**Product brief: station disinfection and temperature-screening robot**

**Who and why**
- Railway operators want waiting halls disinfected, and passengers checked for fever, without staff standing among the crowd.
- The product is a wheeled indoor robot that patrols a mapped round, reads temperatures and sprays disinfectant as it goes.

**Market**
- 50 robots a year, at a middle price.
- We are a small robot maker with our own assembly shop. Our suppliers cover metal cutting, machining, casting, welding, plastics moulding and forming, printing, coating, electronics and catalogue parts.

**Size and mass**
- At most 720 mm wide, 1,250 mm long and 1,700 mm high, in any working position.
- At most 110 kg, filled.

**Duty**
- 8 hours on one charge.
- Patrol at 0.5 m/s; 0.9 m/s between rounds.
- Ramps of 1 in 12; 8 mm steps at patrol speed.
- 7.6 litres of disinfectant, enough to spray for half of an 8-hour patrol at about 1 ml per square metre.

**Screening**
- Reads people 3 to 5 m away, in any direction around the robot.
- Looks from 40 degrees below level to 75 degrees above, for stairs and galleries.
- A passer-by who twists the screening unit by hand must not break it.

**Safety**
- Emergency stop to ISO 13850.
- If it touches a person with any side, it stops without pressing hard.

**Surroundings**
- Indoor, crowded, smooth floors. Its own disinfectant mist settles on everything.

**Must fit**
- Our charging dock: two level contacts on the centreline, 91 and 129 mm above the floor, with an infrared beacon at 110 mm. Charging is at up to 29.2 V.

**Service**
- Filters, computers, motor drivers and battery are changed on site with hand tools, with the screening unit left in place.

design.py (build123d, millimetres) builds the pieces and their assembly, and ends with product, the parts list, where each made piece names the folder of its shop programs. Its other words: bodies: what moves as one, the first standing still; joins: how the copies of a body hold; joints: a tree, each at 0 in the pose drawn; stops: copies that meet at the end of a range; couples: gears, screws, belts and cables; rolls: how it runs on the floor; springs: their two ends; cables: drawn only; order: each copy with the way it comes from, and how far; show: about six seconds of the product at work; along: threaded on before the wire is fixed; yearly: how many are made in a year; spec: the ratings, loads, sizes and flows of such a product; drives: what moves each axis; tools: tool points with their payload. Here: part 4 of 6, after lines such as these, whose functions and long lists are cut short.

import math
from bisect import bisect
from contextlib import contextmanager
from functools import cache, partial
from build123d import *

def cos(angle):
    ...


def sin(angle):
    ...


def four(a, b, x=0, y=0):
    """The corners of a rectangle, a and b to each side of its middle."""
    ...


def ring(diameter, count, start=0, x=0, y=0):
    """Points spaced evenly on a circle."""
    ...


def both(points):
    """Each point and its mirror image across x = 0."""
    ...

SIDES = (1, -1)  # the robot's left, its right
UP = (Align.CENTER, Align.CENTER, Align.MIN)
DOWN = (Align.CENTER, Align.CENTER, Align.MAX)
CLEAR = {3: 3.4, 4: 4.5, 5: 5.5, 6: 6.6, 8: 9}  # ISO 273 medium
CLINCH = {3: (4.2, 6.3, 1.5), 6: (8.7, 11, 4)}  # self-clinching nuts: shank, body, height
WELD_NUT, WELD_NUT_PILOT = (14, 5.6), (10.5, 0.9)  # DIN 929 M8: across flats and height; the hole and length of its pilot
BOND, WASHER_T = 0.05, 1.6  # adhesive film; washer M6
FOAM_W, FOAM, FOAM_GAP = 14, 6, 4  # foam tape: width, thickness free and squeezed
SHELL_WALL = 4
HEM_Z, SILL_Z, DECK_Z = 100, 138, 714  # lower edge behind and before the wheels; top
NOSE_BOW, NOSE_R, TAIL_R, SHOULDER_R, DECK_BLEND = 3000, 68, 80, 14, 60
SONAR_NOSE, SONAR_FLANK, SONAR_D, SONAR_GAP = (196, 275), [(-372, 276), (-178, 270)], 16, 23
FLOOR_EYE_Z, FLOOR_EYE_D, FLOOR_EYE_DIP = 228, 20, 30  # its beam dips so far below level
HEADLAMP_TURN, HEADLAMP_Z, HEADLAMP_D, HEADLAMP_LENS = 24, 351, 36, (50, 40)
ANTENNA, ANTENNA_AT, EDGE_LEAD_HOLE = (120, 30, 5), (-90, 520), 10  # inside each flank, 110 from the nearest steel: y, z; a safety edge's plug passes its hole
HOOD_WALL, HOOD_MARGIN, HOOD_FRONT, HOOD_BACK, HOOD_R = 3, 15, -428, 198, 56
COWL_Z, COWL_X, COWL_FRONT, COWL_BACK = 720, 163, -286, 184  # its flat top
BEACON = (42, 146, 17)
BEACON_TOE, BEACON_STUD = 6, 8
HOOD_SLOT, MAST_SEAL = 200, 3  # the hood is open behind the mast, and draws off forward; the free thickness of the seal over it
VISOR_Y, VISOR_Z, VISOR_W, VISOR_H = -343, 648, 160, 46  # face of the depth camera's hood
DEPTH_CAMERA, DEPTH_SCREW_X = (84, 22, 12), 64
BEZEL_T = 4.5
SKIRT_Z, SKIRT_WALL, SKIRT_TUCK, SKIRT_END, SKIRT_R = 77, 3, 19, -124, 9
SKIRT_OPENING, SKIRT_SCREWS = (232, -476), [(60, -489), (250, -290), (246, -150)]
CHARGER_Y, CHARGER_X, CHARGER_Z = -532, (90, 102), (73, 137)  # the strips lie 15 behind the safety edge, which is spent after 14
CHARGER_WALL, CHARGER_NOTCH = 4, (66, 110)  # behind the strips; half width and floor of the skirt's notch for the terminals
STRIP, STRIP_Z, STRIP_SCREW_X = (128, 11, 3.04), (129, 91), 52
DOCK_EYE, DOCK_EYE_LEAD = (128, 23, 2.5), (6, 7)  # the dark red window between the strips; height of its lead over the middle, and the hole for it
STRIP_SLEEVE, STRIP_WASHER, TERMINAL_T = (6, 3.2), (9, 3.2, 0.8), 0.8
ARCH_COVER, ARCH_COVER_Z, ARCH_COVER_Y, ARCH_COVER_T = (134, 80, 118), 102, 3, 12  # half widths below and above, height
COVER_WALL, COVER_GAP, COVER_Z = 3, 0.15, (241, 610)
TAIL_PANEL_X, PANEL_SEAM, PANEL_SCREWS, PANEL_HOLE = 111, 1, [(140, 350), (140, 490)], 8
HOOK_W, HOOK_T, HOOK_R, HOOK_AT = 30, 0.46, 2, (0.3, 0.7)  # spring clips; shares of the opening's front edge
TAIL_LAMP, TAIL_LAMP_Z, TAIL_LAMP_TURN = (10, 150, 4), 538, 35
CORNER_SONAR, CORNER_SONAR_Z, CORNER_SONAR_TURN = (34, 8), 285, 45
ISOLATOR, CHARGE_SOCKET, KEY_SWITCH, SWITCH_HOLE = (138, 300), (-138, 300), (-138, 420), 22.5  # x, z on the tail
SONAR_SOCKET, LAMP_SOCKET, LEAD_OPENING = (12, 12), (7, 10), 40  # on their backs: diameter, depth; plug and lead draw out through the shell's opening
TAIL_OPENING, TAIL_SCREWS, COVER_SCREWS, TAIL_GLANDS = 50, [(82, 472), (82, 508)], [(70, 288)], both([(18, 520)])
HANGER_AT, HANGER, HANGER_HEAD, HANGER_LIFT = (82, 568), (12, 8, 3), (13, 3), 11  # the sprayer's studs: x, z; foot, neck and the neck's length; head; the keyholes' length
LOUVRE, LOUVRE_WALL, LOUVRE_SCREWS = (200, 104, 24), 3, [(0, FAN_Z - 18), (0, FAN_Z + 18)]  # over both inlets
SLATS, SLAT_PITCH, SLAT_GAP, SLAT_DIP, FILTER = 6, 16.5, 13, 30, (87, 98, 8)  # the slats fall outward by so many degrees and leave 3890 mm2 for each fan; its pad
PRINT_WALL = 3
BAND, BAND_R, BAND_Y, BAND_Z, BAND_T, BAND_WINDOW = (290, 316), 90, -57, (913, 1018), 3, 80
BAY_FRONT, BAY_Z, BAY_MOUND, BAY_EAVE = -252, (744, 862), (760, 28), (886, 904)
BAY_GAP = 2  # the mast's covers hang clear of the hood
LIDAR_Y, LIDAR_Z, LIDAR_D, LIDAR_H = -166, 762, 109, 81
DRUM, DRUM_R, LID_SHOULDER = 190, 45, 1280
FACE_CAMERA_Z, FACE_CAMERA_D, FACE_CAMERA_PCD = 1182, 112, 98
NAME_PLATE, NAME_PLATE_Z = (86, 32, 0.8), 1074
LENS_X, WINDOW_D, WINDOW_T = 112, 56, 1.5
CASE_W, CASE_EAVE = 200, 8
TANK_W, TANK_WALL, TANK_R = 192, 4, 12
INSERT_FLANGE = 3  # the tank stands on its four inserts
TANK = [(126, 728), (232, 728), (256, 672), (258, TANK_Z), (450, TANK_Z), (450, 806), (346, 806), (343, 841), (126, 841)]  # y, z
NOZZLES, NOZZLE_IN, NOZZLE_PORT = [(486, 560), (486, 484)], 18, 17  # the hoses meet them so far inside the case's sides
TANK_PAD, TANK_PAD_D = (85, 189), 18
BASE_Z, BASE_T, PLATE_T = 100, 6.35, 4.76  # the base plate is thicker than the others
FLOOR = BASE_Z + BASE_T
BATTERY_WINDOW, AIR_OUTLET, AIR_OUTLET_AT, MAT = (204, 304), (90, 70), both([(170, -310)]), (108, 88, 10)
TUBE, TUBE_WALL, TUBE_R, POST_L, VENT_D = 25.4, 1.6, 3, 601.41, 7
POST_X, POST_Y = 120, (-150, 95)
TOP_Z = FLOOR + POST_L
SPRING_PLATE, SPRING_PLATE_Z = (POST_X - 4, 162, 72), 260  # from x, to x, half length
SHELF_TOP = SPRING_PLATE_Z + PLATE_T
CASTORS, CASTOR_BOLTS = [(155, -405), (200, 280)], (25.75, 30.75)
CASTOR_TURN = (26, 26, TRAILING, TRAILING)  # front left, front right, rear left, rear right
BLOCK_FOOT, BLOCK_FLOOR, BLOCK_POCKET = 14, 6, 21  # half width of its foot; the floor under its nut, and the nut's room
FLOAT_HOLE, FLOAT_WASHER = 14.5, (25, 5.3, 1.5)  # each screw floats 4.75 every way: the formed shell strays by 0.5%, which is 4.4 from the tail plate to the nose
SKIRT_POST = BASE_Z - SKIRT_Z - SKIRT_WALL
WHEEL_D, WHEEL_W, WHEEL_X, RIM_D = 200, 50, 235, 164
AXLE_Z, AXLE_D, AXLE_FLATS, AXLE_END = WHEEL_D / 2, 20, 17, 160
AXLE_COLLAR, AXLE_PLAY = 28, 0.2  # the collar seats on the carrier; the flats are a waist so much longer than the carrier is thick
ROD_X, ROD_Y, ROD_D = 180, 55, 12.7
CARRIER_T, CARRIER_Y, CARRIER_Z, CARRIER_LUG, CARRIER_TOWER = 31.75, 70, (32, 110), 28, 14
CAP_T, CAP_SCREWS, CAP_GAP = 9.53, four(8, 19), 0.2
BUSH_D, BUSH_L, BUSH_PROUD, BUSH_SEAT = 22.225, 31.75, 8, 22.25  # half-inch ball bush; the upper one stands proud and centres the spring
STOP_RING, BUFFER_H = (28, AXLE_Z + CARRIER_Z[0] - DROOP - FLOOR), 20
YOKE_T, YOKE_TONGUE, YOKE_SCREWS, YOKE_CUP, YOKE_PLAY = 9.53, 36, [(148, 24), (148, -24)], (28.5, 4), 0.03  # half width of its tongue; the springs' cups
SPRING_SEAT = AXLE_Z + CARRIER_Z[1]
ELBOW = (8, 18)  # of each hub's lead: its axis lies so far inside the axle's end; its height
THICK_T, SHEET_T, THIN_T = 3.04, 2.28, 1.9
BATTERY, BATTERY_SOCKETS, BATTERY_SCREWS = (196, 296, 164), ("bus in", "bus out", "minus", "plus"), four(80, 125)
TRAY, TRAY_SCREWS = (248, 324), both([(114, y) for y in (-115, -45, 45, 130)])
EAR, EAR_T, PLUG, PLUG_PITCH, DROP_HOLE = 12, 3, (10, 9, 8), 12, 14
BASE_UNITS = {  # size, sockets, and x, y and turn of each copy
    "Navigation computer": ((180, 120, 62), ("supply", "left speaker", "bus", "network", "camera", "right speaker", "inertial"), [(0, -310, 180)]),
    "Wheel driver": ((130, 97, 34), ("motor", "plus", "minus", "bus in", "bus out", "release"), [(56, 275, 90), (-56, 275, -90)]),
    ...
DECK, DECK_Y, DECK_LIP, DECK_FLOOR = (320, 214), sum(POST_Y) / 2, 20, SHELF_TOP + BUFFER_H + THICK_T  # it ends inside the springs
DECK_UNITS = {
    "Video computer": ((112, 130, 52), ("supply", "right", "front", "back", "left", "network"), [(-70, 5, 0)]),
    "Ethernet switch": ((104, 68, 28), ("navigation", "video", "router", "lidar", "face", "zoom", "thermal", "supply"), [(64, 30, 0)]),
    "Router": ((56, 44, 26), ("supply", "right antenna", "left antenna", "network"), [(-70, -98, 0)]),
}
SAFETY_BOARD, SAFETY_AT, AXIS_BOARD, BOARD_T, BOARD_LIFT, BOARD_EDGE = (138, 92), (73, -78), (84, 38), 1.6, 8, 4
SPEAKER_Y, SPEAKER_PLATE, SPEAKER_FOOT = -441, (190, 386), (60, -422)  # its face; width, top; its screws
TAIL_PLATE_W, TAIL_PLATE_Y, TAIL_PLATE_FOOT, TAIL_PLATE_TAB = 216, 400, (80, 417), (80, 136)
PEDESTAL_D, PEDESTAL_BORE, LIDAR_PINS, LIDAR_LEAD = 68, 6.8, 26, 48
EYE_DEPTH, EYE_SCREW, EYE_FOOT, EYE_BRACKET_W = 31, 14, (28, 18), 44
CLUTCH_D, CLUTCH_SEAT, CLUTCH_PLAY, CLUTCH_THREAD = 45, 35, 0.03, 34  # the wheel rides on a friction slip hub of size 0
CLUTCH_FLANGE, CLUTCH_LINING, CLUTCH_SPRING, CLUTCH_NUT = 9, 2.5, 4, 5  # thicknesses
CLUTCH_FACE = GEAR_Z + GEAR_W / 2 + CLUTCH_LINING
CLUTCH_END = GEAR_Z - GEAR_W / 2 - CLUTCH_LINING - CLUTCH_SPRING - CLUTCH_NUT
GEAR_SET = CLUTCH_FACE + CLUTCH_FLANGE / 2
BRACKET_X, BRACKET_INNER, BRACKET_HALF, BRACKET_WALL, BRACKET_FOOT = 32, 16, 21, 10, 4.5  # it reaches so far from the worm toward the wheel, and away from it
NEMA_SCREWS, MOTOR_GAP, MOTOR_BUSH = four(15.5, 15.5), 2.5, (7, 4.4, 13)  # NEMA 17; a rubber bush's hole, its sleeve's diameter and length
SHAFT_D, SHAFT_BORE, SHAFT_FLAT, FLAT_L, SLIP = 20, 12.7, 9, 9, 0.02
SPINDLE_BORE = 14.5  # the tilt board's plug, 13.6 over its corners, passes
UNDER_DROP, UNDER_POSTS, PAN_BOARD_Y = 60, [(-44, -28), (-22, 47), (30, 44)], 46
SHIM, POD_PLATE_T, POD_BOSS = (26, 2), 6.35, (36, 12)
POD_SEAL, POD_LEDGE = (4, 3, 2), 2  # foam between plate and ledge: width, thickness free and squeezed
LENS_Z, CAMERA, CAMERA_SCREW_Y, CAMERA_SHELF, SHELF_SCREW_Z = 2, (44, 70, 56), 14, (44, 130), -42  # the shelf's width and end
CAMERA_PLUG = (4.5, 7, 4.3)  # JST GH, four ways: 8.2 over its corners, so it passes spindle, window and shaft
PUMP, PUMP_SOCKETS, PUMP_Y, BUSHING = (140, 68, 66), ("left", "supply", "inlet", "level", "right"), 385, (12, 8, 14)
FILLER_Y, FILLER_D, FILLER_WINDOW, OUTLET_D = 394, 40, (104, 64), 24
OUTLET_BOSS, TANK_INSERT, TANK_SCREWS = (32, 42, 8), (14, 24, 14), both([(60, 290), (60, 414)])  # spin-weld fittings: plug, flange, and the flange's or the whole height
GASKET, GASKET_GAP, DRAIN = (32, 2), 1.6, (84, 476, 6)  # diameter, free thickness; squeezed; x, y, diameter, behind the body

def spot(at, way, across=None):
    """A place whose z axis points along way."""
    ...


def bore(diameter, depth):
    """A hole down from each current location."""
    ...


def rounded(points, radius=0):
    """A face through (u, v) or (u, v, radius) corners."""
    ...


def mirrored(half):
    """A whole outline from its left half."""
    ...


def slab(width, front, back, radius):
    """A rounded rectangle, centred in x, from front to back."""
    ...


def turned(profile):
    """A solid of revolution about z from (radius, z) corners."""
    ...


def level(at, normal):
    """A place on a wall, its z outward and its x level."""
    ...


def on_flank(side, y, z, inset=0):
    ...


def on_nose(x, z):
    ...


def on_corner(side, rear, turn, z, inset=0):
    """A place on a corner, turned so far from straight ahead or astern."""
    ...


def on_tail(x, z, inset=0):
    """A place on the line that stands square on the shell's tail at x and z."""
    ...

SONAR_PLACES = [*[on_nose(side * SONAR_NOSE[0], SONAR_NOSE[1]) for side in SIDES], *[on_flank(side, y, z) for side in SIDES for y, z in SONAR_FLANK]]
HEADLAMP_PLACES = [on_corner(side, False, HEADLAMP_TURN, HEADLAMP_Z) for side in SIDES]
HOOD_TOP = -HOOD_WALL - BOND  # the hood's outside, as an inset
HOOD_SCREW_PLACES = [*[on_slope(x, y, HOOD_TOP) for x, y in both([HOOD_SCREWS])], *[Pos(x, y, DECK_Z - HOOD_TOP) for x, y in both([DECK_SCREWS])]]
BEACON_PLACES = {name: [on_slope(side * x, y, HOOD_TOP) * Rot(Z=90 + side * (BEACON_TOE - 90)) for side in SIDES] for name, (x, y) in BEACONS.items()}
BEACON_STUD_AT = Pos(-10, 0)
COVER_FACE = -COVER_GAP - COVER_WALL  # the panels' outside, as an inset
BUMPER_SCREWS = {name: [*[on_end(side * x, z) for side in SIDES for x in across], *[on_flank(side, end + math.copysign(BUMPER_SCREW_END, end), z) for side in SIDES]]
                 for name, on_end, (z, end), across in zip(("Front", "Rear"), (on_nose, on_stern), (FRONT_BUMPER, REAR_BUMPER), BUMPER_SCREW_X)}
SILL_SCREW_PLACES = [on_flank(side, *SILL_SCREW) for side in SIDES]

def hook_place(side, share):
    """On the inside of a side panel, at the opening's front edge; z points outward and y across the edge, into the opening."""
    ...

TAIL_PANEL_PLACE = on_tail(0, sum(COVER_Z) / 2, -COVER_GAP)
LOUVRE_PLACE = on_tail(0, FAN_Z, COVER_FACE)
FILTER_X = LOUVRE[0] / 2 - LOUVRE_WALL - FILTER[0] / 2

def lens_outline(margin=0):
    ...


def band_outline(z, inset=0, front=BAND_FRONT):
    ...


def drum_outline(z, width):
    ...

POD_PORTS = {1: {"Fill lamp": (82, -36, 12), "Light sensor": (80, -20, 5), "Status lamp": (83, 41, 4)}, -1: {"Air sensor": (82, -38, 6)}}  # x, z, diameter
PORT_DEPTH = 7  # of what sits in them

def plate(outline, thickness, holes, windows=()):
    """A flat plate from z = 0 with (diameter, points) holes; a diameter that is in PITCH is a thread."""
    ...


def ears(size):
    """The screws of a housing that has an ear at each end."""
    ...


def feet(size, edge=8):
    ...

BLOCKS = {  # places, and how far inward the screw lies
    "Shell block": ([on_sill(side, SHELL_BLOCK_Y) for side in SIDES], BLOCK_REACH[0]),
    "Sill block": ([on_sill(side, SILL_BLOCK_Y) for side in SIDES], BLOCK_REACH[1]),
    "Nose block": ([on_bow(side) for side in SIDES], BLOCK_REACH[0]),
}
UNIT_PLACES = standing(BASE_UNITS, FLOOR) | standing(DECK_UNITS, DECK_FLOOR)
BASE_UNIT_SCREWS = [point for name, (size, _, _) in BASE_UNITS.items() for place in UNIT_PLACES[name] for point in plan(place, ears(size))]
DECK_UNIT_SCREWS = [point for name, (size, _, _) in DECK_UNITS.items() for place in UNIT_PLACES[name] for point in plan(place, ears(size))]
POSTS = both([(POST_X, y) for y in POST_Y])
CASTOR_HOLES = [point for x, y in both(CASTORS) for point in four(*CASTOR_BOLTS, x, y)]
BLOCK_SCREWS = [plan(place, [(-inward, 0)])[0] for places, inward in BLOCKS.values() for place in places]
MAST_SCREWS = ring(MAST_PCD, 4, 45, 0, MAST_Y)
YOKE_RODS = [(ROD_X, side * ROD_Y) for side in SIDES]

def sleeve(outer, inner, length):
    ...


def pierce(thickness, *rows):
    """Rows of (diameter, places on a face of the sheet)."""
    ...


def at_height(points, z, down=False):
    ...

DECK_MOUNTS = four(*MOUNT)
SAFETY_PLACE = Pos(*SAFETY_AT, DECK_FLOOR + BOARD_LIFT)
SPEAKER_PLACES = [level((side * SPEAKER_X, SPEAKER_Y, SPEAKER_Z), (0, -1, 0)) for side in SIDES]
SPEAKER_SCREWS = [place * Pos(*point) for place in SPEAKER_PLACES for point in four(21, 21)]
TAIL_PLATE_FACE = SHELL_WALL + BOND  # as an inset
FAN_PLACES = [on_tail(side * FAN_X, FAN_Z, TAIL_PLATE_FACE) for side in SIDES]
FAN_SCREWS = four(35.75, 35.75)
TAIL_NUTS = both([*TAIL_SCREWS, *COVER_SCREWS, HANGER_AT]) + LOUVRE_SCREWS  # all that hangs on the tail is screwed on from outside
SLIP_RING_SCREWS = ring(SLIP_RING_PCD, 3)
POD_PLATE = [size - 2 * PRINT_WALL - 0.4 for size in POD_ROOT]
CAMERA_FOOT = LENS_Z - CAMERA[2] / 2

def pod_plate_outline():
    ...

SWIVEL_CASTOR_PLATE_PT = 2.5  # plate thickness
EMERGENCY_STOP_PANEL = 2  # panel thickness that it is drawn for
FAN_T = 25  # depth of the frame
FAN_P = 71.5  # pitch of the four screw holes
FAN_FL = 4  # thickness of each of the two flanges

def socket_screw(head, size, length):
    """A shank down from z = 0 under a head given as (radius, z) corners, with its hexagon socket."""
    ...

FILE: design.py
def hexagon(across, tall, hole=0):
    with BuildPart(mode=Mode.PRIVATE) as prism:
        with BuildSketch():
            RegularPolygon(across / 2, 6, major_radius=False)
            if hole:
                Circle(hole / 2, mode=Mode.SUBTRACT)
        extrude(amount=tall)
    return prism.part


NUT = {3: (5.5, 2.4), 4: (7, 3.2), 8: (13, 6.8)}
STANDOFF = {3: (5.5, BOARD_LIFT, 6, 6), 4: (7, UNDER_DROP, 8, 10), 5: (8, SKIRT_POST, 8, 10)}  # across flats, length, stud, depth of the thread


def make_nut(size):
    return hexagon(*NUT[size], size)


def make_thin_nut(size):
    return hexagon(*{8: (13, 4), 10: (16, 5)}[size], size)


def make_standoff(size):
    across, length, stud, deep = STANDOFF[size]
    with BuildPart() as post:
        add(hexagon(across, length))
        Cylinder(size / 2, stud, align=DOWN)
        with Locations((0, 0, length)):
            bore(size, deep)
    return post.part


def make_washer():
    return sleeve(12, 6.4, WASHER_T)  # ISO 7089 M6


def make_float_washer():
    return sleeve(*FLOAT_WASHER)


HANGER_THREAD = 9


def make_hanger_stud():
    """Its foot bears on the tail plate, and reaches through shell and panel."""
    (foot, neck, long), (head, tall), out = HANGER, HANGER_HEAD, TAIL_PLATE_FACE - COVER_FACE - 0.2
    top = out + long + tall
    return socket_screw([(3, 0), (foot / 2, 0), (foot / 2, out), (neck / 2, out), (neck / 2, out + long), (head / 2, out + long), (head / 2, top - 1), (head / 2 - 1, top)], 6, HANGER_THREAD)


def make_clinch_nut(size):
    shank, body, tall = CLINCH[size]
    return turned([(size / 2, -0.9), (shank / 2, -0.9), (shank / 2, 0), (body / 2, 0), (body / 2, tall), (size / 2, tall)])


def make_weld_nut():
    with BuildPart() as nut:
        add(hexagon(*WELD_NUT))
        Cylinder(WELD_NUT_PILOT[0] / 2 - 0.1, WELD_NUT_PILOT[1], align=DOWN)
        Cylinder(4, 20, mode=Mode.SUBTRACT)
    return nut.part


BONDED_NUT = {4: (20, 5), 5: (20, 6), 6: (24, 7)}  # diameter of the plate, height


def make_bonded_nut(size):
    wide, tall = BONDED_NUT[size]
    return turned([(size / 2, BOND), (wide / 2, BOND), (wide / 2, 1.2), (0.9 * size, 1.2), (0.9 * size, tall), (size / 2, tall)])


def make_dowel(diameter, length):
    r, lead = diameter / 2, diameter / 10
    return turned([(0, 0), (r - lead, 0), (r, lead), (r, length - lead), (r - lead, length), (0, length)])


def inner_race(size):
    return size[0] + 0.32 * (size[1] - size[0])


def make_inner_ring(size):
    return sleeve(inner_race(size), size[0], size[2])


def make_outer_ring(size):
    """The outer ring with its shields, which lie back from the faces."""
    low, lip, high, width = inner_race(size) / 2 + 0.2, size[1] / 2 - 0.1 * (size[1] - size[0]), size[1] / 2, size[2]
    return turned([(low, 0.3), (lip, 0.3), (lip, 0), (high, 0), (high, width), (lip, width), (lip, width - 0.3), (low, width - 0.3)])


def make_motor_bush():
    """Its rubber is oversize."""
    start = MOTOR_BUSH[2] - MOTOR_GAP - BRACKET_WALL
    return turned([(MOTOR_BUSH[1] / 2, start), (MOTOR_BUSH[0] / 2 + 0.15, start), (MOTOR_BUSH[0] / 2 + 0.15, start + BRACKET_WALL), (MOTOR_BUSH[1] / 2, start + BRACKET_WALL)])


def make_motor_sleeve():
    return sleeve(MOTOR_BUSH[1], CLEAR[3], MOTOR_BUSH[2])


def make_strip_sleeve():
    return sleeve(*STRIP_SLEEVE, CHARGER_WALL)


def make_strip_washer():
    return sleeve(*STRIP_WASHER)


TERMINAL_L = 14

def make_ring_terminal():
    """Its barrel lies along +x."""
    with BuildPart() as terminal:
        add(plate(rounded([(-3.3, -3.5, 2.5), (6, -2), (6, 2), (-3.3, 3.5, 2.5)]), TERMINAL_T, [(STRIP_SLEEVE[1], [(0, 0)])]))
        with Locations(spot((TERMINAL_L, 0, 2), (1, 0, 0))):
            Cylinder(2, TERMINAL_L - 5, align=DOWN)
    return terminal.part


def make_pod_shim():
    return sleeve(SHIM[0], SHAFT_D + 0.1, SHIM[1])


def make_ball_bush():
    inner, outer = ROD_D / 2 + 0.02, BUSH_D / 2
    return turned([(inner, 0), (outer - 0.5, 0), (outer, 0.5), (outer, BUSH_L - 0.5), (outer - 0.5, BUSH_L), (inner, BUSH_L)])


def make_stop_ring():
    return sleeve(STOP_RING[0], ROD_D - 0.3, STOP_RING[1])  # stretched over the rod


def make_cable_bushing(size):
    """Its barrel is oversize, and a barb springs out behind the sheet."""
    hole, inner, length = size
    r = hole / 2 + 0.15
    return turned([(inner / 2, -length), (r - 0.6, -length), (r + 0.5, -5.2), (r, -5.2), (r, 0), (r + 2, 0), (r + 2, 1.5), (inner / 2, 1.5)])


def make_splash_mat():
    return plate(slab(MAT[0], -MAT[1] / 2, MAT[1] / 2, 6), MAT[2], [])


def make_filter_pad():
    """It lies in the louvre's pocket."""
    with BuildPart() as pad:
        Box(*FILTER, align=UP)
    return pad.part


def make_mast_seal():
    """It is stuck under the foot of the lidar bay, and hood and deck cover squeeze it by a third."""
    foot = COWL_Z + BAY_GAP
    with BuildPart() as seal:
        extrude(band_outline(foot, 0, BAY_FRONT), -MAST_SEAL)
        extrude(band_outline(foot, PRINT_WALL, BAY_FRONT), -MAST_SEAL, mode=Mode.SUBTRACT)
    return seal.part


def make_pod_seal():
    with BuildPart() as seal:
        with BuildSketch():
            add(pod_plate_outline())
            RectangleRounded(*[size - 2 * POD_SEAL[0] for size in POD_PLATE], 2, mode=Mode.SUBTRACT)
        extrude(amount=POD_SEAL[1])
    return seal.part


def make_lid_seal():
    with BuildPart() as seal:
        extrude(drum_outline(LID_SHOULDER, DRUM + 0.6), -FOAM)
        extrude(drum_outline(LID_SHOULDER, DRUM + 0.6 - 2 * FOAM_W), -FOAM, mode=Mode.SUBTRACT)
    return seal.part


GUARD_T = 1.6


def make_fan_guard():
    with BuildPart() as guard:
        with BuildSketch():
            for radius in range(38, 0, -7):
                Circle(radius + GUARD_T / 2)
                Circle(radius - GUARD_T / 2, mode=Mode.SUBTRACT)
            for turn in (45, -45):
                Rectangle(FAN_P * math.sqrt(2), GUARD_T, rotation=turn)
            with Locations(*FAN_SCREWS):
                Circle(3.5)
                Circle(CLEAR[3] / 2, mode=Mode.SUBTRACT)
        extrude(amount=GUARD_T)
    return guard.part


def make_tank_pad():
    return turned([(0, 0), (TANK_PAD_D / 2, 0), (TANK_PAD_D / 2 - 1, TANK[0][1] - DECK_Z + HOOD_TOP, 2), (0, TANK[0][1] - DECK_Z + HOOD_TOP)])


# ======== Other bought units, from outside ========

def make_hub_stator():
    """z runs outward from the tyre's middle; the flats face along x."""
    root, brake, seat = AXLE_END - WHEEL_X, -WHEEL_W / 2 - 12, ROD_X + CARRIER_T / 2 - WHEEL_X
    with BuildPart() as stator:
        add(turned([(0, root), (AXLE_D / 2 - 1, root), (AXLE_D / 2, root + 1), (AXLE_D / 2, seat), (AXLE_COLLAR / 2, seat), (AXLE_COLLAR / 2, brake),
                    (48, brake, 3), (48, brake + 11), (15, brake + 11), (15, -18), (68, -18), (68, 18), (0, 18)]))
        with Locations(*[(side * (AXLE_FLATS / 2 + 5), 0, seat) for side in SIDES]):
            Box(10, AXLE_D, CARRIER_T + AXLE_PLAY, align=DOWN, mode=Mode.SUBTRACT)
        with Locations((0, 0, root)):  # the lead leaves upward through an elbow
            Cylinder(7, ELBOW[0] + 7, align=DOWN)
        with Locations(spot((0, 0, root - ELBOW[0]), (1, 0, 0))):
            Cylinder(6, ELBOW[1], align=UP)
    return stator.part


def make_hub_rotor():
    half, rim = WHEEL_W / 2, RIM_D / 2
    return turned([(15.05, -half), (rim, -half, 1), (rim, half - 1), (rim - 5, half - 1), (rim - 7, half + 1), (24, half + 3), (20, half + 5), (0, half + 5), (0, 18.1), (69, 18.1), (69, -18.1), (15.05, -18.1)])


def make_hub_tyre():
    half = WHEEL_W / 2
    return turned([(RIM_D / 2, 1 - half), (WHEEL_D / 2 - 8, -half), (WHEEL_D / 2, 6 - half, 8), (WHEEL_D / 2, half - 6, 8), (WHEEL_D / 2 - 8, half), (RIM_D / 2, half - 1)])


def make_slip_hub():
    """In the frame of the worm drive; a set screw in its flange bears on the shaft's flat."""
    seat, shoulder, top = (CLUTCH_SEAT - CLUTCH_PLAY) / 2, CLUTCH_END + CLUTCH_NUT + 1.5, CLUTCH_FACE + CLUTCH_FLANGE
    with BuildPart() as hub:
        add(turned([(SHAFT_D / 2, CLUTCH_END), (CLUTCH_THREAD / 2, CLUTCH_END), (CLUTCH_THREAD / 2, shoulder), (seat, shoulder + 0.5), (seat, CLUTCH_FACE),
                    (CLUTCH_D / 2, CLUTCH_FACE), (CLUTCH_D / 2, top), (SHAFT_D / 2, top)]))
        with Locations(spot((-CLUTCH_D / 2, 0, GEAR_SET), (-1, 0, 0))):
            bore(5, CLUTCH_D / 2)
    return hub.part


def make_slip_lining():
    return sleeve(CLUTCH_D, CLUTCH_SEAT + 0.1, CLUTCH_LINING)


def make_slip_spring():
    """The disc spring under its thrust washer, as pressed by the nut."""
    inner, outer, washer = CLUTCH_SEAT / 2 + 0.1, CLUTCH_D / 2, CLUTCH_SPRING / 2
    return turned([(inner, 0), (inner + 1.5, 0), (outer, washer - 1), (outer, CLUTCH_SPRING), (inner, CLUTCH_SPRING), (inner, washer), (outer - 1.5, washer), (inner, 1)])


def make_slip_nut():
    with BuildPart() as nut:
        add(sleeve(CLUTCH_D - 1, CLUTCH_THREAD, CLUTCH_NUT))
        with PolarLocations(CLUTCH_D / 2, 4):  # for a hook spanner
            Box(5, 5, CLUTCH_NUT, align=UP, mode=Mode.SUBTRACT)
    return nut.part


def make_dock_sensor():
    return plate(slab(DOCK_EYE[0], -DOCK_EYE[1] / 2, DOCK_EYE[1] / 2, 1), DOCK_EYE[2], [])


def make_antenna():
    return plate(slab(ANTENNA[0], -ANTENNA[1] / 2, ANTENNA[1] / 2, 6), ANTENNA[2], [])


def plugs(size, names):
    """Rows of keyed plugs on top of a housing, from its -y edge."""
    row = math.ceil(len(names) / math.ceil(len(names) * PLUG_PITCH / size[0]))
    return {name: (size[0] * ((k % row + 0.5) / row - 0.5), 8 - size[1] / 2 + 18 * (k // row), size[2]) for k, name in enumerate(names)}


def housing(size, sockets, fins=True):
    width, length, height = size
    with BuildPart(mode=Mode.PRIVATE) as unit:
        extrude(slab(width, -length / 2, length / 2, 3), height)
        if fins and length > 45:
            with Locations((0, 18 - length / 2, height)), GridLocations(10, 0, width // 10 - 1, 1):
                Box(6, length, height / 5, align=(Align.CENTER, Align.MIN, Align.MAX), mode=Mode.SUBTRACT)
        with Locations(*plugs(size, sockets).values()):
            Box(*PLUG, align=UP)
    return unit.part


def make_eared_unit(name):
    (size, sockets, _), screw = (BASE_UNITS[name], 4) if name in BASE_UNITS else (DECK_UNITS[name], 3)
    with BuildPart() as unit:
        add(housing(size, sockets, name not in ("Safety relay", "Standby battery")))
        add(plate(slab(size[0] + 2 * EAR, 6 - size[1] / 2, size[1] / 2 - 6, 3), EAR_T, [(CLEAR[screw], ears(size))]))
    return unit.part


def make_battery():
    with BuildPart() as battery:
        add(housing(BATTERY, BATTERY_SOCKETS, False))
        with Locations(*at_height(BATTERY_SCREWS, 0, True)):
            bore(6, 12)
    return battery.part


def make_pump():
    with BuildPart() as pump:
        add(housing(PUMP, PUMP_SOCKETS, False))
        with Locations(*at_height(feet(PUMP), 0, True)):
            bore(4, 8)
    return pump.part


SWITCH_DEPTH, SWITCH_POLE = 48, 5.5


def panel_unit(front):
    """A threaded 22 mm body with two terminals, under a front given as (radius, z) corners."""
    with BuildPart(mode=Mode.PRIVATE) as body:
        add(turned([(0, 10 - SWITCH_DEPTH), (11, 10 - SWITCH_DEPTH), (11, 0), *front]))
        with Locations(*[(side * SWITCH_POLE, 0, -SWITCH_DEPTH) for side in SIDES]):
            Cylinder(3, 10, align=UP)
    return body.part


def make_isolator():
    with BuildPart() as switch:
        add(panel_unit([(18, 0), (18, 4, 1.5), (8, 6), (8, 12), (0, 12)]))
        with Locations((0, 0, 12)):
            Box(32, 8, 14, align=UP)
    return switch.part


def make_key_switch():
    with BuildPart() as switch:
        add(panel_unit([(15, 0), (15, 4, 1.5), (8, 5), (8, 8), (0, 8)]))
        with Locations((0, 0, 8)):
            Box(2, 9, 6, align=DOWN, mode=Mode.SUBTRACT)
    return switch.part


def make_charge_socket():
    """Its cap is on."""
    return panel_unit([(15, 0), (15, 3), (13, 3), (13, 14, 3), (0, 14)])


def make_sonar():
    with BuildPart() as sonar:
        with BuildSketch():
            SlotOverall(2 * SONAR_GAP, SONAR_D + 6)
        extrude(amount=2.5)
        chamfer(sonar.edges().group_by(Axis.Z)[-1], 1)
        with GridLocations(SONAR_GAP, 0, 2, 1):
            Cylinder(SONAR_D / 2 - BOND, 20, align=DOWN)
            with Locations((0, 0, 2.5)):
                bore(SONAR_D - 3, 1)
    return sonar.part


def make_corner_sonar():
    diameter, tall = CORNER_SONAR
    with BuildPart() as sonar:
        add(turned([(0, -3), (diameter / 2, -3), (diameter / 2 - 1, tall, 3), (SONAR_D / 2, tall), (SONAR_D / 2, tall - 1), (0, tall - 1)]))
        with Locations(Pos(Z=BOND - 1.2 * TAIL_R) * Rot(X=90)):
            Cylinder(1.2 * TAIL_R, 2 * diameter, mode=Mode.SUBTRACT)
        with Locations((0, 0, 1)):
            Cylinder(SONAR_SOCKET[0] / 2, SONAR_SOCKET[1] + 1, align=DOWN)
    return sonar.part


def make_floor_eye():
    """Its window is sunk aslant, so that the beam clears the safety edge and meets the floor 350 ahead of it."""
    beam = on_nose(0, FLOOR_EYE_Z).inverse() * level((on_nose(0, FLOOR_EYE_Z) * Pos(0, 6, 5.6)).position, (0, -cos(FLOOR_EYE_DIP), -sin(FLOOR_EYE_DIP)))
    with BuildPart() as eye:
        extrude(rounded(mirrored([(19, -11, 9), (25, 19, 3)])), 11)
        fillet(eye.edges().group_by(Axis.Z)[-1], 2)
        Cylinder(FLOOR_EYE_D / 2 - BOND, 22, align=DOWN)
        with Locations(beam):
            Cylinder(8, 20, align=UP, mode=Mode.SUBTRACT)
    return eye.part


def make_headlamp():
    """A fluted lens that follows the corner, on a round housing."""
    r, bend, tall = HEADLAMP_D / 2 - BOND, NOSE_R + 4, HEADLAMP_LENS[1]
    with BuildPart() as lamp:
        extrude(lens_outline(), 12, both=True)
        with Locations(Pos(Z=BOND - bend) * Rot(X=90)):
            Cylinder(bend + BEZEL_T + 0.5, 2 * tall, mode=Mode.INTERSECT)
            Cylinder(bend, 2 * tall, mode=Mode.SUBTRACT)
            with PolarLocations(bend + BEZEL_T + 3, 7, 90 - 14.4, 33.6):
                Cylinder(3.2, 2 * tall, mode=Mode.SUBTRACT)
        add(turned([(0, -30), (r - 8, -30), (r, -18), (r, 1), (0, 1)]))
    return lamp.part


def make_beacon():
    width, length, tall = BEACON
    with BuildPart() as beacon:
        extrude(slab(width, -length / 2, length / 2, 6), tall)
        fillet(beacon.edges().group_by(Axis.Z)[-1], 4)
        with Locations((0, 0, tall)), GridLocations(0, 10, 1, 13):  # ribs of the lens
            Box(width, 2, 1.2, align=DOWN, mode=Mode.SUBTRACT)
        with Locations(BEACON_STUD_AT):
            Cylinder(BEACON_STUD / 2, 12, align=DOWN)
    return beacon.part


def make_tail_lamp():
    width, length, tall = TAIL_LAMP
    with BuildPart() as lamp:
        extrude(Plane.XY.offset(-0.2) * slab(width, -length / 2, length / 2, 3), tall)
        fillet(lamp.edges().group_by(Axis.Z)[-1], 1.5)
        with Locations(Pos(Z=BOND - TAIL_R) * Rot(X=90)):
            Cylinder(TAIL_R, 2 * length, mode=Mode.SUBTRACT)
        with Locations((0, 0, 1)):
            Cylinder(LAMP_SOCKET[0] / 2, LAMP_SOCKET[1] + 1, align=DOWN)
    return lamp.part


def make_depth_camera():
    """z = 0 is the face of its hood."""
    width, tall, deep = DEPTH_CAMERA
    with BuildPart() as camera:
        with BuildSketch(Plane.XY.offset(1)):
            SlotOverall(width, tall)
        extrude(amount=-deep)
        with Locations(*[(x, 0, 1) for x in (-28, -8, 28)]):
            bore(9, 0.6)
        add(Pos(Z=-9) * plate(slab(2 * DEPTH_SCREW_X + 10, -5, 5, 2), 6, [(3, both([(DEPTH_SCREW_X, 0)]))]))
    return camera.part


LIDAR_WINDOW = (22, 62)  # from z, to z


def make_lidar():
    r, (low, high) = LIDAR_D / 2, LIDAR_WINDOW
    with BuildPart() as lidar:
        add(turned([(0, 0), (r, 0, 1), (r, low), (r - 4, low), (r - 4, high), (r, high), (r, LIDAR_H, 5), (0, LIDAR_H)]))
        with Locations(Rot(X=180)):  # 1/4-20 UNC
            bore(6.35, 11)
        with Locations(*at_height(both([(LIDAR_PINS, 0)]), 0, True)):
            bore(4.05, 5)
    return lidar.part


def make_lidar_window():
    r, (low, high) = LIDAR_D / 2, LIDAR_WINDOW
    return turned([(r - 4, low), (r - 0.8, low), (r - 0.8, high), (r - 4, high)])


def make_fisheye_camera():
    """z = 0 is the band's outer face."""
    face = -BAND_T - 0.5
    with BuildPart() as camera:
        add(turned([(0, -EYE_DEPTH), (24, -EYE_DEPTH), (24, face - 9), (42, face - 4), (42, face), (36, face), (22, face - 4), (12, face - 4), (9, face - 1, 6), (0, face)]))
        with Locations(*at_height(both([(EYE_SCREW, 0)]), -EYE_DEPTH, True)):
            bore(3, 7)
    return camera.part


SNOUT, SNOUT_L, SNOUT_SEAM, SNOUT_GLASS = 74, 99, 58, 60


def snout_outline(width):
    return slab(width, -width / 2, width / 2, 28 - (SNOUT - width) / 2)


def make_face_camera():
    with BuildPart() as camera:
        add(turned([(0, 0), (FACE_CAMERA_D / 2, 0), (FACE_CAMERA_D / 2, 5, 1.5), (45, 5), (43, 30, 14), (30, 44), (0, 44)]))
        extrude(Plane.XY.offset(5) * snout_outline(SNOUT), SNOUT_L - 5)
        fillet(camera.edges().group_by(Axis.Z)[-1], 4)
        extrude(Plane.XY.offset(SNOUT_SEAM) * (snout_outline(SNOUT + 2) - snout_outline(SNOUT - 2)), 1, mode=Mode.SUBTRACT)
        extrude(Plane.XY.offset(SNOUT_L) * snout_outline(SNOUT_GLASS), -2, mode=Mode.SUBTRACT)
        pierce(5, (3.2, at_height(ring(FACE_CAMERA_PCD, 3, 90), 5)))
    return camera.part


def make_name_plate():
    return plate(slab(NAME_PLATE[0], -NAME_PLATE[1] / 2, NAME_PLATE[1] / 2, 3), NAME_PLATE[2], [])


def make_face_camera_glass():
    with BuildPart() as glass:
        extrude(Plane.XY.offset(SNOUT_L) * snout_outline(SNOUT_GLASS), -2)
    return glass.part


def make_pod_camera(side):
    """It stands on z = 0 and looks along -y; its plug faces the bore of the tilt shaft."""
    width, length, tall = CAMERA
    with BuildPart() as camera:
        Box(width, length, tall, align=UP)
        chamfer(camera.edges().filter_by(Axis.Y), 2)
        with Locations(spot((0, -length / 2, tall / 2), (0, -1, 0))):
            Cylinder(width / 2 - 1, 15, align=UP)
        with Locations((-side * (width + CAMERA_PLUG[0]) / 2, 0, -CAMERA_FOOT)):
            Box(*CAMERA_PLUG)
        with Locations(*at_height([(0, side * CAMERA_SCREW_Y) for side in SIDES], 0, True)):
            bore(3, 7)
    return camera.part


def make_pod_window():
    return turned([(0, BOND - WINDOW_T), (WINDOW_D / 2, BOND - WINDOW_T), (WINDOW_D / 2, BOND), (0, BOND)])


def make_port_unit(name):
    r = (POD_PORTS[1] | POD_PORTS[-1])[name][2] / 2 - BOND
    return turned([(0, -PORT_DEPTH), (r, -PORT_DEPTH), (r, 0), (r + 0.8, 0), (r + 0.8, 0.6), (0, 0.6 + r / 5)])


SLIP_RING_L, SLIP_RING_FLANGE, SLIP_ROTOR_L = 28, (44.5, 2.4), 14


def make_slip_ring():
    """Its flange bears on z = 0 from below."""
    with BuildPart() as body:
        add(turned([(0, -SLIP_RING_L), (11, -SLIP_RING_L), (11, -SLIP_RING_FLANGE[1]), (SLIP_RING_FLANGE[0] / 2, -SLIP_RING_FLANGE[1]), (SLIP_RING_FLANGE[0] / 2, 0), (3.95, 0), (3.95, -10.1), (0, -10.1)]))
        pierce(SLIP_RING_FLANGE[1], (CLEAR[3], at_height(SLIP_RING_SCREWS, 0)))
    return body.part


def make_slip_ring_rotor():
    r = SPINDLE_BORE / 2 + 0.2  # the rubber sleeve is squeezed into the spindle
    return turned([(0, -10), (3.9, -10), (3.9, 4), (r, 4), (r, SLIP_ROTOR_L - 1), (r - 1, SLIP_ROTOR_L), (0, SLIP_ROTOR_L)])


def make_filler_neck():
    r = FILLER_D / 2
    return turned([(r - 3, -TANK_WALL), (r, -TANK_WALL), (r, 0), (r + 5, 0), (r + 5, 3), (r + 1, 3), (r + 1, 15), (r - 3, 15)])


def make_filler_cap():
    r = FILLER_D / 2
    with BuildPart() as cap:
        add(turned([(r + 1, 4), (r + 6, 4), (r + 6, 26, 2), (0, 26), (0, 15), (r + 1, 15)]))
        with Locations((0, 0, 16)), PolarLocations(r + 7, 12):
            Cylinder(2.5, 12, align=UP, mode=Mode.SUBTRACT)
    return cap.part


def make_tank_insert():
    """z = 0 is the outside of the tank; the thread is blind."""
    plug, flange, inside = TANK_INSERT[0] / 2, TANK_INSERT[1] / 2, INSERT_FLANGE - TANK_INSERT[2]
    return turned([(0, inside), (plug, inside, 2), (plug, 0), (flange, 0), (flange, INSERT_FLANGE), (3, INSERT_FLANGE), (3, inside + 3), (0, inside + 3)])


def make_outlet_boss():
    plug, flange, tall = OUTLET_BOSS[0] / 2, OUTLET_BOSS[1] / 2, OUTLET_BOSS[2]
    return turned([(OUTLET_D / 2, -TANK_WALL), (plug, -TANK_WALL), (plug, 0), (flange, 0), (flange, tall), (OUTLET_D / 2, tall)])


OUTLET_L, OUTLET_HEX, OUTLET_THREAD = 28, (27, 8), 12


def make_tank_outlet():
    """It screws in from below, so it is the drain too, and its strainer comes out for cleaning. z = 0 is the face of the boss."""
    r, flange, head = OUTLET_D / 2, GASKET[0] / 2, -GASKET_GAP - 2
    with BuildPart() as outlet:
        add(turned([(3, -OUTLET_L), (4.5, -OUTLET_L), (4.5, head), (flange, head), (flange, -GASKET_GAP), (r, -GASKET_GAP), (r, OUTLET_THREAD), (r - 1.5, OUTLET_THREAD), (r - 1.5, 36, 3), (3, 36)]))
        add(Pos(Z=head - OUTLET_HEX[1]) * hexagon(*OUTLET_HEX, 6))
    return outlet.part


def make_outlet_gasket():
    return sleeve(GASKET[0], OUTLET_D, GASKET[1])


def make_nozzle(ports):
    """Its neck passes the case's side from within, and its tip ends level with the eave. On a tee it has a port to each side along x, on an elbow only toward +x."""
    shut = NOZZLE_PORT if ports == 2 else 7
    with BuildPart() as nozzle:
        add(turned([(0, -NOZZLE_IN - 7), (8, -NOZZLE_IN - 7), (8, -THICK_T), (5, -THICK_T), (5, CASE_EAVE - 2), (3, CASE_EAVE), (0.6, CASE_EAVE),
                    (0.6, CASE_EAVE - 3), (0, CASE_EAVE - 3)]))
        with Locations(spot((NOZZLE_PORT, 0, -NOZZLE_IN), (1, 0, 0))):
            Cylinder(6.5, NOZZLE_PORT + shut, align=DOWN)
            bore(6, NOZZLE_PORT + (shut if ports == 2 else 3))
    return nozzle.part


# ======== Where the copies stand, in the order in which they are fitted ========
# Every screw in metal is set with medium-strength threadlocker.

AT, BODIES, JOINS, STEPS = {}, {"frame": []}, [], [[]]
ABOVE, BELOW, AHEAD, ASTERN, LEFT, RIGHT = (0, 0, 1), (0, 0, -1), (0, -1, 0), (0, 1, 0), (1, 0, 0), (-1, 0, 0)
HERE, FLIP = Location(), Rot(X=180)
SIDE_NAME = {1: "left", -1: "right"}


def numbers(vector):
    return [round(v, 4) + 0.0 for v in Vector(vector)]


def point(place, x=0, y=0, z=0):
    return (place * Pos(x, y, z)).position


def heading(place, way=ABOVE):
    return point(place, *way) - place.position


def fit(name, places, body="frame"):
    """Notes where copies of a piece stand, and gives their names."""
    first = len(AT.setdefault(name, []))
    AT[name] += places
    names = [f"{name}-{first + k + 1}" for k in range(len(places))]
    BODIES.setdefault(body, []).extend(names)
    return names


def step(names, way, travel=None):
    """way is a direction, or a list of moves from the place outward."""
    STEPS[-1].append({"put": names, **({"from": numbers(way), "travel": travel} if travel else {"path": [numbers(move) for move in way]})})


def put(name, places, way, travel=None, body="frame"):
    names = fit(name, places, body)
    step(names, way, travel)
    return names


def push(name, places, travel=30, body="frame", sense=1):
    """Fits copies, each along its own z; those that are parallel go in one step."""
    names, rows = fit(name, places, body), {}
    for copy, place in zip(names, places):
        rows.setdefault(tuple(numbers(heading(place) * sense)), []).append(copy)
    for way, row in rows.items():
        step(row, way, travel)
    return names


def unit(parts, place, way, travel=None, body="frame"):
    """The parts of one bought unit, fitted together."""
    names = [fit(part, [place], body)[0] for part in parts]
    step(names, way, travel)
    return names


def join(kind, names, others):
    JOINS.extend([name, others[k % len(others)], kind] for k, name in enumerate(names))


@contextmanager
def aside(name, way, travel=None):
    """What is fitted within is built on the bench, and then goes in as one."""
    STEPS.append([])
    yield
    steps = STEPS.pop()
    STEPS[-1].append({"group": name, "steps": steps})
    step(["@" + name], way, travel)


BUFFER = ("Buffer stud", "Buffer rubber", "Buffer plate")
MOTOR = ("Motor caps", "Motor stator", "Motor leads")
SPEAKER = ("Speaker frame", "Speaker magnet", "Speaker cone", "Speaker terminals")
FAN = ("Fan frame", "Fan rotor", "Fan leads")
CASTOR_NAMES = [f"{end} {SIDE_NAME[side]}" for end in ("front", "rear") for side in SIDES]
CASTOR_PLACES = [Pos(side * x, y, BASE_Z) * Rot(Z=turn) for ((x, y), side), turn in zip([(at, side) for at in CASTORS for side in SIDES], CASTOR_TURN)]
HUB_PLACES = [spot((side * WHEEL_X, 0, AXLE_Z), (side, 0, 0), ABOVE) for side in SIDES]


def fit_frame():
    """Fillet welds by MIG, the spring plates resting on gauge bars; the weldment is then powder coated."""
    base = put("Base plate", [Pos(Z=BASE_Z)], ABOVE, 50)
    posts = put("Post", at_height(POSTS, FLOOR), ABOVE, 50)
    join("weld", posts, base)
    for k, side in enumerate(SIDES):
        rail = put("Rail", [spot((side * POST_X, POST_Y[0] + TUBE / 2, SPRING_PLATE_Z - TUBE / 2), ASTERN, RIGHT)], (side, 0, 0), 200)
        join("weld", posts[2 * k:2 * k + 2], rail)
        join("weld", put("Spring plate", [Pos(Z=SPRING_PLATE_Z) * Rot(Z=90 - 90 * side)], (side, 0, 0), 200), rail)
        middle = spot((side * (POST_X + (TUBE + PLATE_T) / 2), POST_Y[0], FLOOR), RIGHT, AHEAD)
        join("weld", [posts[2 * k], *base], put("Gusset", [middle * Pos(Z=-PLATE_T / 2)], (side, 0, 0), 200))
    with aside("top plate", ABOVE, 50):
        top = put("Top plate", [Pos(Z=TOP_Z)], ABOVE, 50)
        join("weld", push("Weld nut M8", at_height(MAST_SCREWS, TOP_Z, True)), top)
    join("weld", posts, top)
    join("press", push("Plug bushing", [Pos(LIDAR_LEAD, LIDAR_Y, TOP_Z) * FLIP]), top)


def fit_castors():
    for name, place in zip(CASTOR_NAMES, CASTOR_PLACES):
        step(fit("Castor plate", [Pos(place.position) * Rot(Z=90)]) + fit("Castor fork", [place], f"{name} fork") + fit("Castor wheel", [place], f"{name} castor"), BELOW, 50)
    push("Cap screw M8x16", at_height(CASTOR_HOLES, FLOOR))
    for x, y in both(CASTORS):
        for u, v in four(*CASTOR_BOLTS):
            put("Nut M8", [Pos(x + u, y + v, BASE_Z - SWIVEL_CASTOR_PLATE_PT) * FLIP], [(0, 0, -10), (2 * u, 2 * v, 0), (0, 0, -90)])


def fit_suspension(side, hub):
    """With the carrier down on its stop rings, the yoke's screws have only 6 mm to draw the springs together.
    For service they come out through the deck; the yoke then lifts off the rods and draws outward, and springs, rods and carrier lift out by the hatch."""
    carrier_body, yoke = f"{SIDE_NAME[side]} carrier", Pos(Z=SHELF_TOP) * Rot(Z=90 - 90 * side)
    rods = [(side * x, y) for x, y in YOKE_RODS]
    with aside(f"{SIDE_NAME[side]} suspension", (side, 0, 0), 130):
        carrier = put("Wheel carrier", [Pos(side * ROD_X, 0, AXLE_Z)], ABOVE, 50, carrier_body)
        bushes = at_height(rods, SPRING_SEAT + BUSH_PROUD - BUSH_L) + at_height(rods, AXLE_Z + CARRIER_Z[0] + BUSH_L, True)
        join("glue", push("Ball bush", bushes, 70, carrier_body), carrier)  # retaining compound
        rod = put("Guide rod", at_height(rods, FLOOR), ABOVE, 130)
        join("press", put("Stop ring", at_height(rods, FLOOR), BELOW, 30), rod)
    push("Cap screw M6x16", at_height(rods, BASE_Z, True))
    put("Spring", at_height(rods, SPRING_SEAT), ABOVE, 80)
    with aside(f"{SIDE_NAME[side]} yoke", ABOVE, 60):
        put("Spring yoke", [yoke], ABOVE, 50)
        unit(BUFFER, yoke * Pos(ROD_X, 0) * FLIP, BELOW, 30)
    push("Cap screw M6x20", [yoke * Pos(x, y, YOKE_T) for x, y in YOKE_SCREWS])
    step(fit("Hub stator", [hub], carrier_body) + fit("Hub rotor", [hub], f"{SIDE_NAME[side]} wheel") + fit("Hub tyre", [hub], f"{SIDE_NAME[side]} wheel"), BELOW, 130)
    cap = Pos(side * ROD_X, 0, AXLE_Z - AXLE_FLATS / 2) * FLIP
    push("Axle cap", [cap], 100, carrier_body)
    push("Cap screw M5x20", [cap * Pos(x, y, CAP_T) for x, y in CAP_SCREWS], 30, carrier_body)

def fit_tail_plate():
    with aside("tail plate", ASTERN, 330):
        tail = put("Tail plate", [HERE], ABOVE, 50)
        join("press", push("Clinch nut M6", [on_tail(x, z, TAIL_PLATE_FACE + THICK_T) * FLIP for x, z in TAIL_NUTS]), tail)
        for place in FAN_PLACES:
            fan = place * Pos(Z=-THICK_T) * FLIP
            unit(FAN, fan * Pos(Z=FAN_T) * Rot(Y=180), heading(fan), 60)  # its open face draws through the plate, and it blows into the body past its struts
            push("Sunk screw M3x12", [place * Pos(*at) for at in FAN_SCREWS])
            for x, y in FAN_SCREWS:
                put("Nut M3", [fan * Pos(x, y, FAN_FL)], [heading(fan) * 7, heading(fan, (0, y / 2, 0)), heading(fan) * 30])
            push("Fan guard", [fan * Pos(Z=FAN_T)])
            push("Button screw M3x10", [fan * Pos(x, y, FAN_T + GUARD_T) for x, y in FAN_SCREWS])
            for x, y in FAN_SCREWS:
                put("Nut M3", [fan * Pos(x, y, FAN_T - FAN_FL) * FLIP], [heading(fan) * -5, heading(fan, (0, y / 2, 0)), heading(fan) * 30])
    push("Cap screw M5x8", at_height(both([TAIL_PLATE_FOOT]), FLOOR + THICK_T) + at_height(both([TAIL_PLATE_TAB]), TOP_Z - THICK_T, True))


def fit_board(name, place, size, body="frame"):
    corners = feet(size, BOARD_EDGE)
    push("Standoff M3", [place * Pos(x, y, -BOARD_LIFT) for x, y in corners], 30, body)
    push(name, [place], 70, body)
    push("Cap screw M3x6", [place * Pos(x, y, BOARD_T) for x, y in corners], 30, body)


def fit_electronics():
    join("glue", put("Splash mat", at_height(AIR_OUTLET_AT, FLOOR), ABOVE, 30), ["Base plate-1"])
    for name in BASE_UNITS:
        for place in UNIT_PLACES[name]:
            put(name, [place], [(0, 0, 90), (math.copysign(360, place.position.X), 0, 0)])
    for side in SIDES:
        put("Cap screw M4x8", at_height([(x, y) for x, y in BASE_UNIT_SCREWS if x * side > 0], FLOOR + EAR_T), [(0, 0, 110), (side * 300, 0, 0)])
    with aside("speakers", ABOVE, 100):
        put("Speaker bracket", [HERE], ABOVE, 50)
        for place in SPEAKER_PLACES:
            unit(SPEAKER, place, AHEAD, 50)
        push("Button screw M3x6", [place * Pos(Z=0.8) for place in SPEAKER_SCREWS])
    push("Cap screw M5x8", at_height(both([SPEAKER_FOOT]), FLOOR + THICK_T))
    for x, y in DECK_MOUNTS:
        unit(BUFFER, Pos(x, y, SHELF_TOP), [(0, 0, 35), (x, 0, 0)])
    with aside("deck", [(0, 0, 12), (490, 0, 0)]):
        put("Electronics deck", [Pos(Z=DECK_FLOOR)], ABOVE, 50)
        for name in DECK_UNITS:
            push(name, UNIT_PLACES[name], 80)
        push("Cap screw M3x6", at_height(DECK_UNIT_SCREWS, DECK_FLOOR + EAR_T), 80)
        fit_board("Safety board", SAFETY_PLACE, SAFETY_BOARD)
    push("Cap screw M6x8", at_height(DECK_MOUNTS, DECK_FLOOR))


def fit_battery():
    """On a service stand it is changed from below, with its tray; its plugs are reached by a side panel."""
    tray = BASE_Z - THICK_T
    with aside("battery", BELOW, 200):
        put("Battery tray", [Pos(Z=tray)], ABOVE, 50)
        push("Battery", [Pos(Z=BASE_Z) * Rot(Z=180)])
        push("Button screw M6x12", at_height(BATTERY_SCREWS, tray, True))
    push("Button screw M5x10", at_height(TRAY_SCREWS, tray, True))


VISOR = level((0, VISOR_Y, VISOR_Z), AHEAD)
FLOOR_EYE = on_nose(0, FLOOR_EYE_Z)
ANTENNA_PLACES = [on_flank(side, *ANTENNA_AT, SHELL_WALL + BOND) * FLIP for side in SIDES]


def fit_shell():
    """Trim and blocks are bonded with methacrylate adhesive, the blocks in a jig that sets their feet to one height under the deck.
    The shell is lowered, drawn forward against the tail plate and centred on the mast's pins, and only then are its floating screws tightened."""
    with aside("shell", ABOVE, 640):
        shell = put("Body shell", [HERE], ABOVE, 50)
        for name, (places, inward) in BLOCKS.items():
            for side, place in zip(SIDES, places):
                with aside(f"{SIDE_NAME[side]} {name.lower()}", [heading(place, RIGHT) * 30, (0, 0, -110)]):
                    block = put(name, [place], ABOVE, 50)
                    join("glue", push("Bonded nut M5", [place * Pos(-inward, 0, BLOCK_FLOOR)], 90), block)
                join("glue", block, shell)
        push("Tapping screw 4.2x16", SILL_SCREW_PLACES)
        for name, way in (("Front", [(0, -1, 0), (0, -30, 120), (0, -230, 0)]), ("Rear", [(0, 160, 0)])):
            unit((f"{name} bumper rail", f"{name} bumper"), HERE, way)
            push("Button screw M4x10", [place * Pos(Z=-SHELL_WALL) * FLIP for place in BUMPER_SCREWS[name]])
        join("glue", push("Arch cover", [on_flank(side, ARCH_COVER_Y, ARCH_COVER_Z) * Pos(Z=BOND) for side in SIDES], 50), shell)
        join("glue", put("Grille", [HERE], AHEAD, 110), shell)
        join("glue", put("Lamp bezel left", [HERE], (1, -1, 0), 120) + put("Lamp bezel right", [HERE], (-1, -1, 0), 120), shell)
        join("glue", push("Headlamp", HEADLAMP_PLACES, 70) + push("Sonar", SONAR_PLACES, 70) + push("Floor eye", [FLOOR_EYE], 80), shell)  # bedded in sealant
        seats = [place * Pos(Z=HOOD_TOP - SHELL_WALL) for place in HOOD_SCREW_PLACES], [on_tail(x, z, SHELL_WALL) for x, z in both(PANEL_SCREWS)]
        for size, places in zip((4, 6), seats):
            join("glue", push(f"Bonded nut M{size}", [place * FLIP for place in places]), shell)
        join("glue", push("Antenna", ANTENNA_PLACES), shell)
        cover = put("Deck cover", [HERE], ABOVE, 30)
        join("glue", cover, shell)
        join("glue", put("Tank pad", at_height(both([TANK_PAD]), DECK_Z - HOOD_TOP), ABOVE, 30), cover)
    push("Float washer", at_height(BLOCK_SCREWS, BASE_Z, True))
    push("Button screw M5x20", at_height(BLOCK_SCREWS, BASE_Z - FLOAT_WASHER[2], True))


def fit_hood():
    """With its four screws out it draws forward off the standing mast, and opens the way to computers, converters, deck and springs."""
    with aside("hood", AHEAD, 470):
        hood = put("Hood", [HERE], ABOVE, 50)
        for colour, places in BEACON_PLACES.items():
            push(f"{colour} beacon", places, 60)
            push("Thin nut M8", [place * BEACON_STUD_AT * Pos(Z=-HOOD_WALL) * FLIP for place in places])
        with aside("visor", AHEAD, 140):
            visor = put("Sensor hood", [VISOR], ABOVE, 50)
            push("Depth camera", [VISOR], 70, sense=-1)
            push("Button screw M3x8", [VISOR * Pos(side * DEPTH_SCREW_X, 0) for side in SIDES])
        join("glue", visor, hood)
    push("Button screw M4x12", HOOD_SCREW_PLACES)


STRIP_PLACES = [level((0, CHARGER_Y + 1, z), AHEAD) for z in STRIP_Z]
DOCK_EYE_PLACE = level((0, CHARGER_Y + 1, sum(STRIP_Z) / 2), AHEAD)
TERMINAL_PLACES = [place * Pos(side * STRIP_SCREW_X, 0, -CHARGER_WALL - STRIP_WASHER[2]) * FLIP * Rot(Z=90 + 90 * side) for side, place in zip(SIDES, STRIP_PLACES)]


def fit_skirt():
    push("Standoff M5", at_height(both(SKIRT_SCREWS), BASE_Z, True))
    put("Skirt", [HERE], BELOW, 150)
    push("Button screw M5x10", at_height(both(SKIRT_SCREWS[1:]), SKIRT_Z, True))
    with aside("charging block", AHEAD, 80):  # each screw clamps metal only: strip, sleeve, washer and terminal
        block = put("Charging block", [HERE], ABOVE, 50)
        join("glue", push("Dock sensor", [DOCK_EYE_PLACE]), block)
        screws = [place * Pos(side * STRIP_SCREW_X, 0) for place in STRIP_PLACES for side in SIDES]
        push("Strip sleeve", [place * Pos(Z=-CHARGER_WALL) for place in screws])
        push("Charging strip", STRIP_PLACES)
        push("Sunk screw M3x12", [place * Pos(Z=STRIP[2]) for place in screws])
        push("Strip washer", [place * Pos(Z=-CHARGER_WALL) * FLIP for place in screws], 60)
        push("Ring terminal", TERMINAL_PLACES, 60)
        push("Nut M3", [place * Pos(Z=TERMINAL_T) for place in TERMINAL_PLACES] + [place * Pos(Z=-CHARGER_WALL - STRIP_WASHER[2]) * FLIP for place in screws[1:3]], 60)
    push("Button screw M5x12", at_height(both(SKIRT_SCREWS[:1]), CHARGER_Z[0], True))


SWITCH_PLACES = {name: on_tail(*at, COVER_FACE) for name, at in (("Isolator", ISOLATOR), ("Charge socket", CHARGE_SOCKET), ("Key switch", KEY_SWITCH))}
TAIL_LAMP_PLACES = [on_corner(side, True, TAIL_LAMP_TURN, TAIL_LAMP_Z, COVER_FACE) for side in SIDES]
CORNER_SONAR_PLACES = [on_corner(side, True, CORNER_SONAR_TURN, CORNER_SONAR_Z, COVER_FACE) for side in SIDES]
TAIL_WAY = heading(SWITCH_PLACES["Isolator"])


def screw_panel(points, over=0, length=16, moves=None):
    """over: the thickness of what the screws hold on top of the panel; moves: their way out, where it isn't straight."""
    seats = [on_tail(x, z, COVER_FACE - over) for x, z in points]
    put("Washer", seats, moves or TAIL_WAY, None if moves else 40)
    put(f"Button screw M6x{length}", [seat * Pos(Z=WASHER_T) for seat in seats], moves or TAIL_WAY, None if moves else 50)


def fit_tail_panel():
    with aside("tail panel", TAIL_WAY, 60):
        panel = push("Tail panel", [TAIL_PANEL_PLACE], 60)
        join("press", push("Plug bushing", [on_tail(x, z, COVER_FACE) for x, z in TAIL_GLANDS]), panel)
    screw_panel(both(COVER_SCREWS))
    push("Hanger stud", [on_tail(x, z, TAIL_PLATE_FACE) for x, z in both([HANGER_AT])])


def fit_louvre():
    """The fans blow in through its pads, so air only leaves by the body's other openings. Two screws free it to change the pads."""
    with aside("louvre", TAIL_WAY, 60):
        push("Vent louvre", [LOUVRE_PLACE])
        push("Filter pad", [LOUVRE_PLACE * Pos(side * FILTER_X, 0) for side in SIDES], sense=-1)
    screw_panel(LOUVRE_SCREWS, LOUVRE_WALL, 20)


def fit_side_panel(side):
    """With its two screws out it draws back off its hooks, and opens the way to fuses, contactors and drivers.
    The leads of its lamp and sonar follow on their loops, and are unplugged behind it."""
    sonar, lamp = CORNER_SONAR_PLACES[SIDES.index(side)], TAIL_LAMP_PLACES[SIDES.index(side)]
    with aside(f"{SIDE_NAME[side]} panel", [TAIL_WAY * 62, (side * 220, 0, 0)]):
        panel = put(f"Side panel {SIDE_NAME[side]}", [HERE], ABOVE, 50)
        join("glue", push("Panel hook", [hook_place(side, share) for share in HOOK_AT], sense=-1), panel)
        for name, place in SWITCH_PLACES.items():
            if place.position.X * side > 0:
                push(name, [place], 70)
                push(f"{name} nut", [place * Pos(Z=EMERGENCY_STOP_PANEL - COVER_WALL)], 70, sense=-1)
        join("glue", push("Tail lamp", [lamp]) + push("Corner sonar", [sonar]), panel)
    screw_panel([(side * x, z) for x, z in PANEL_SCREWS])


LIDAR_PLACE = Pos(0, LIDAR_Y, LIDAR_Z)
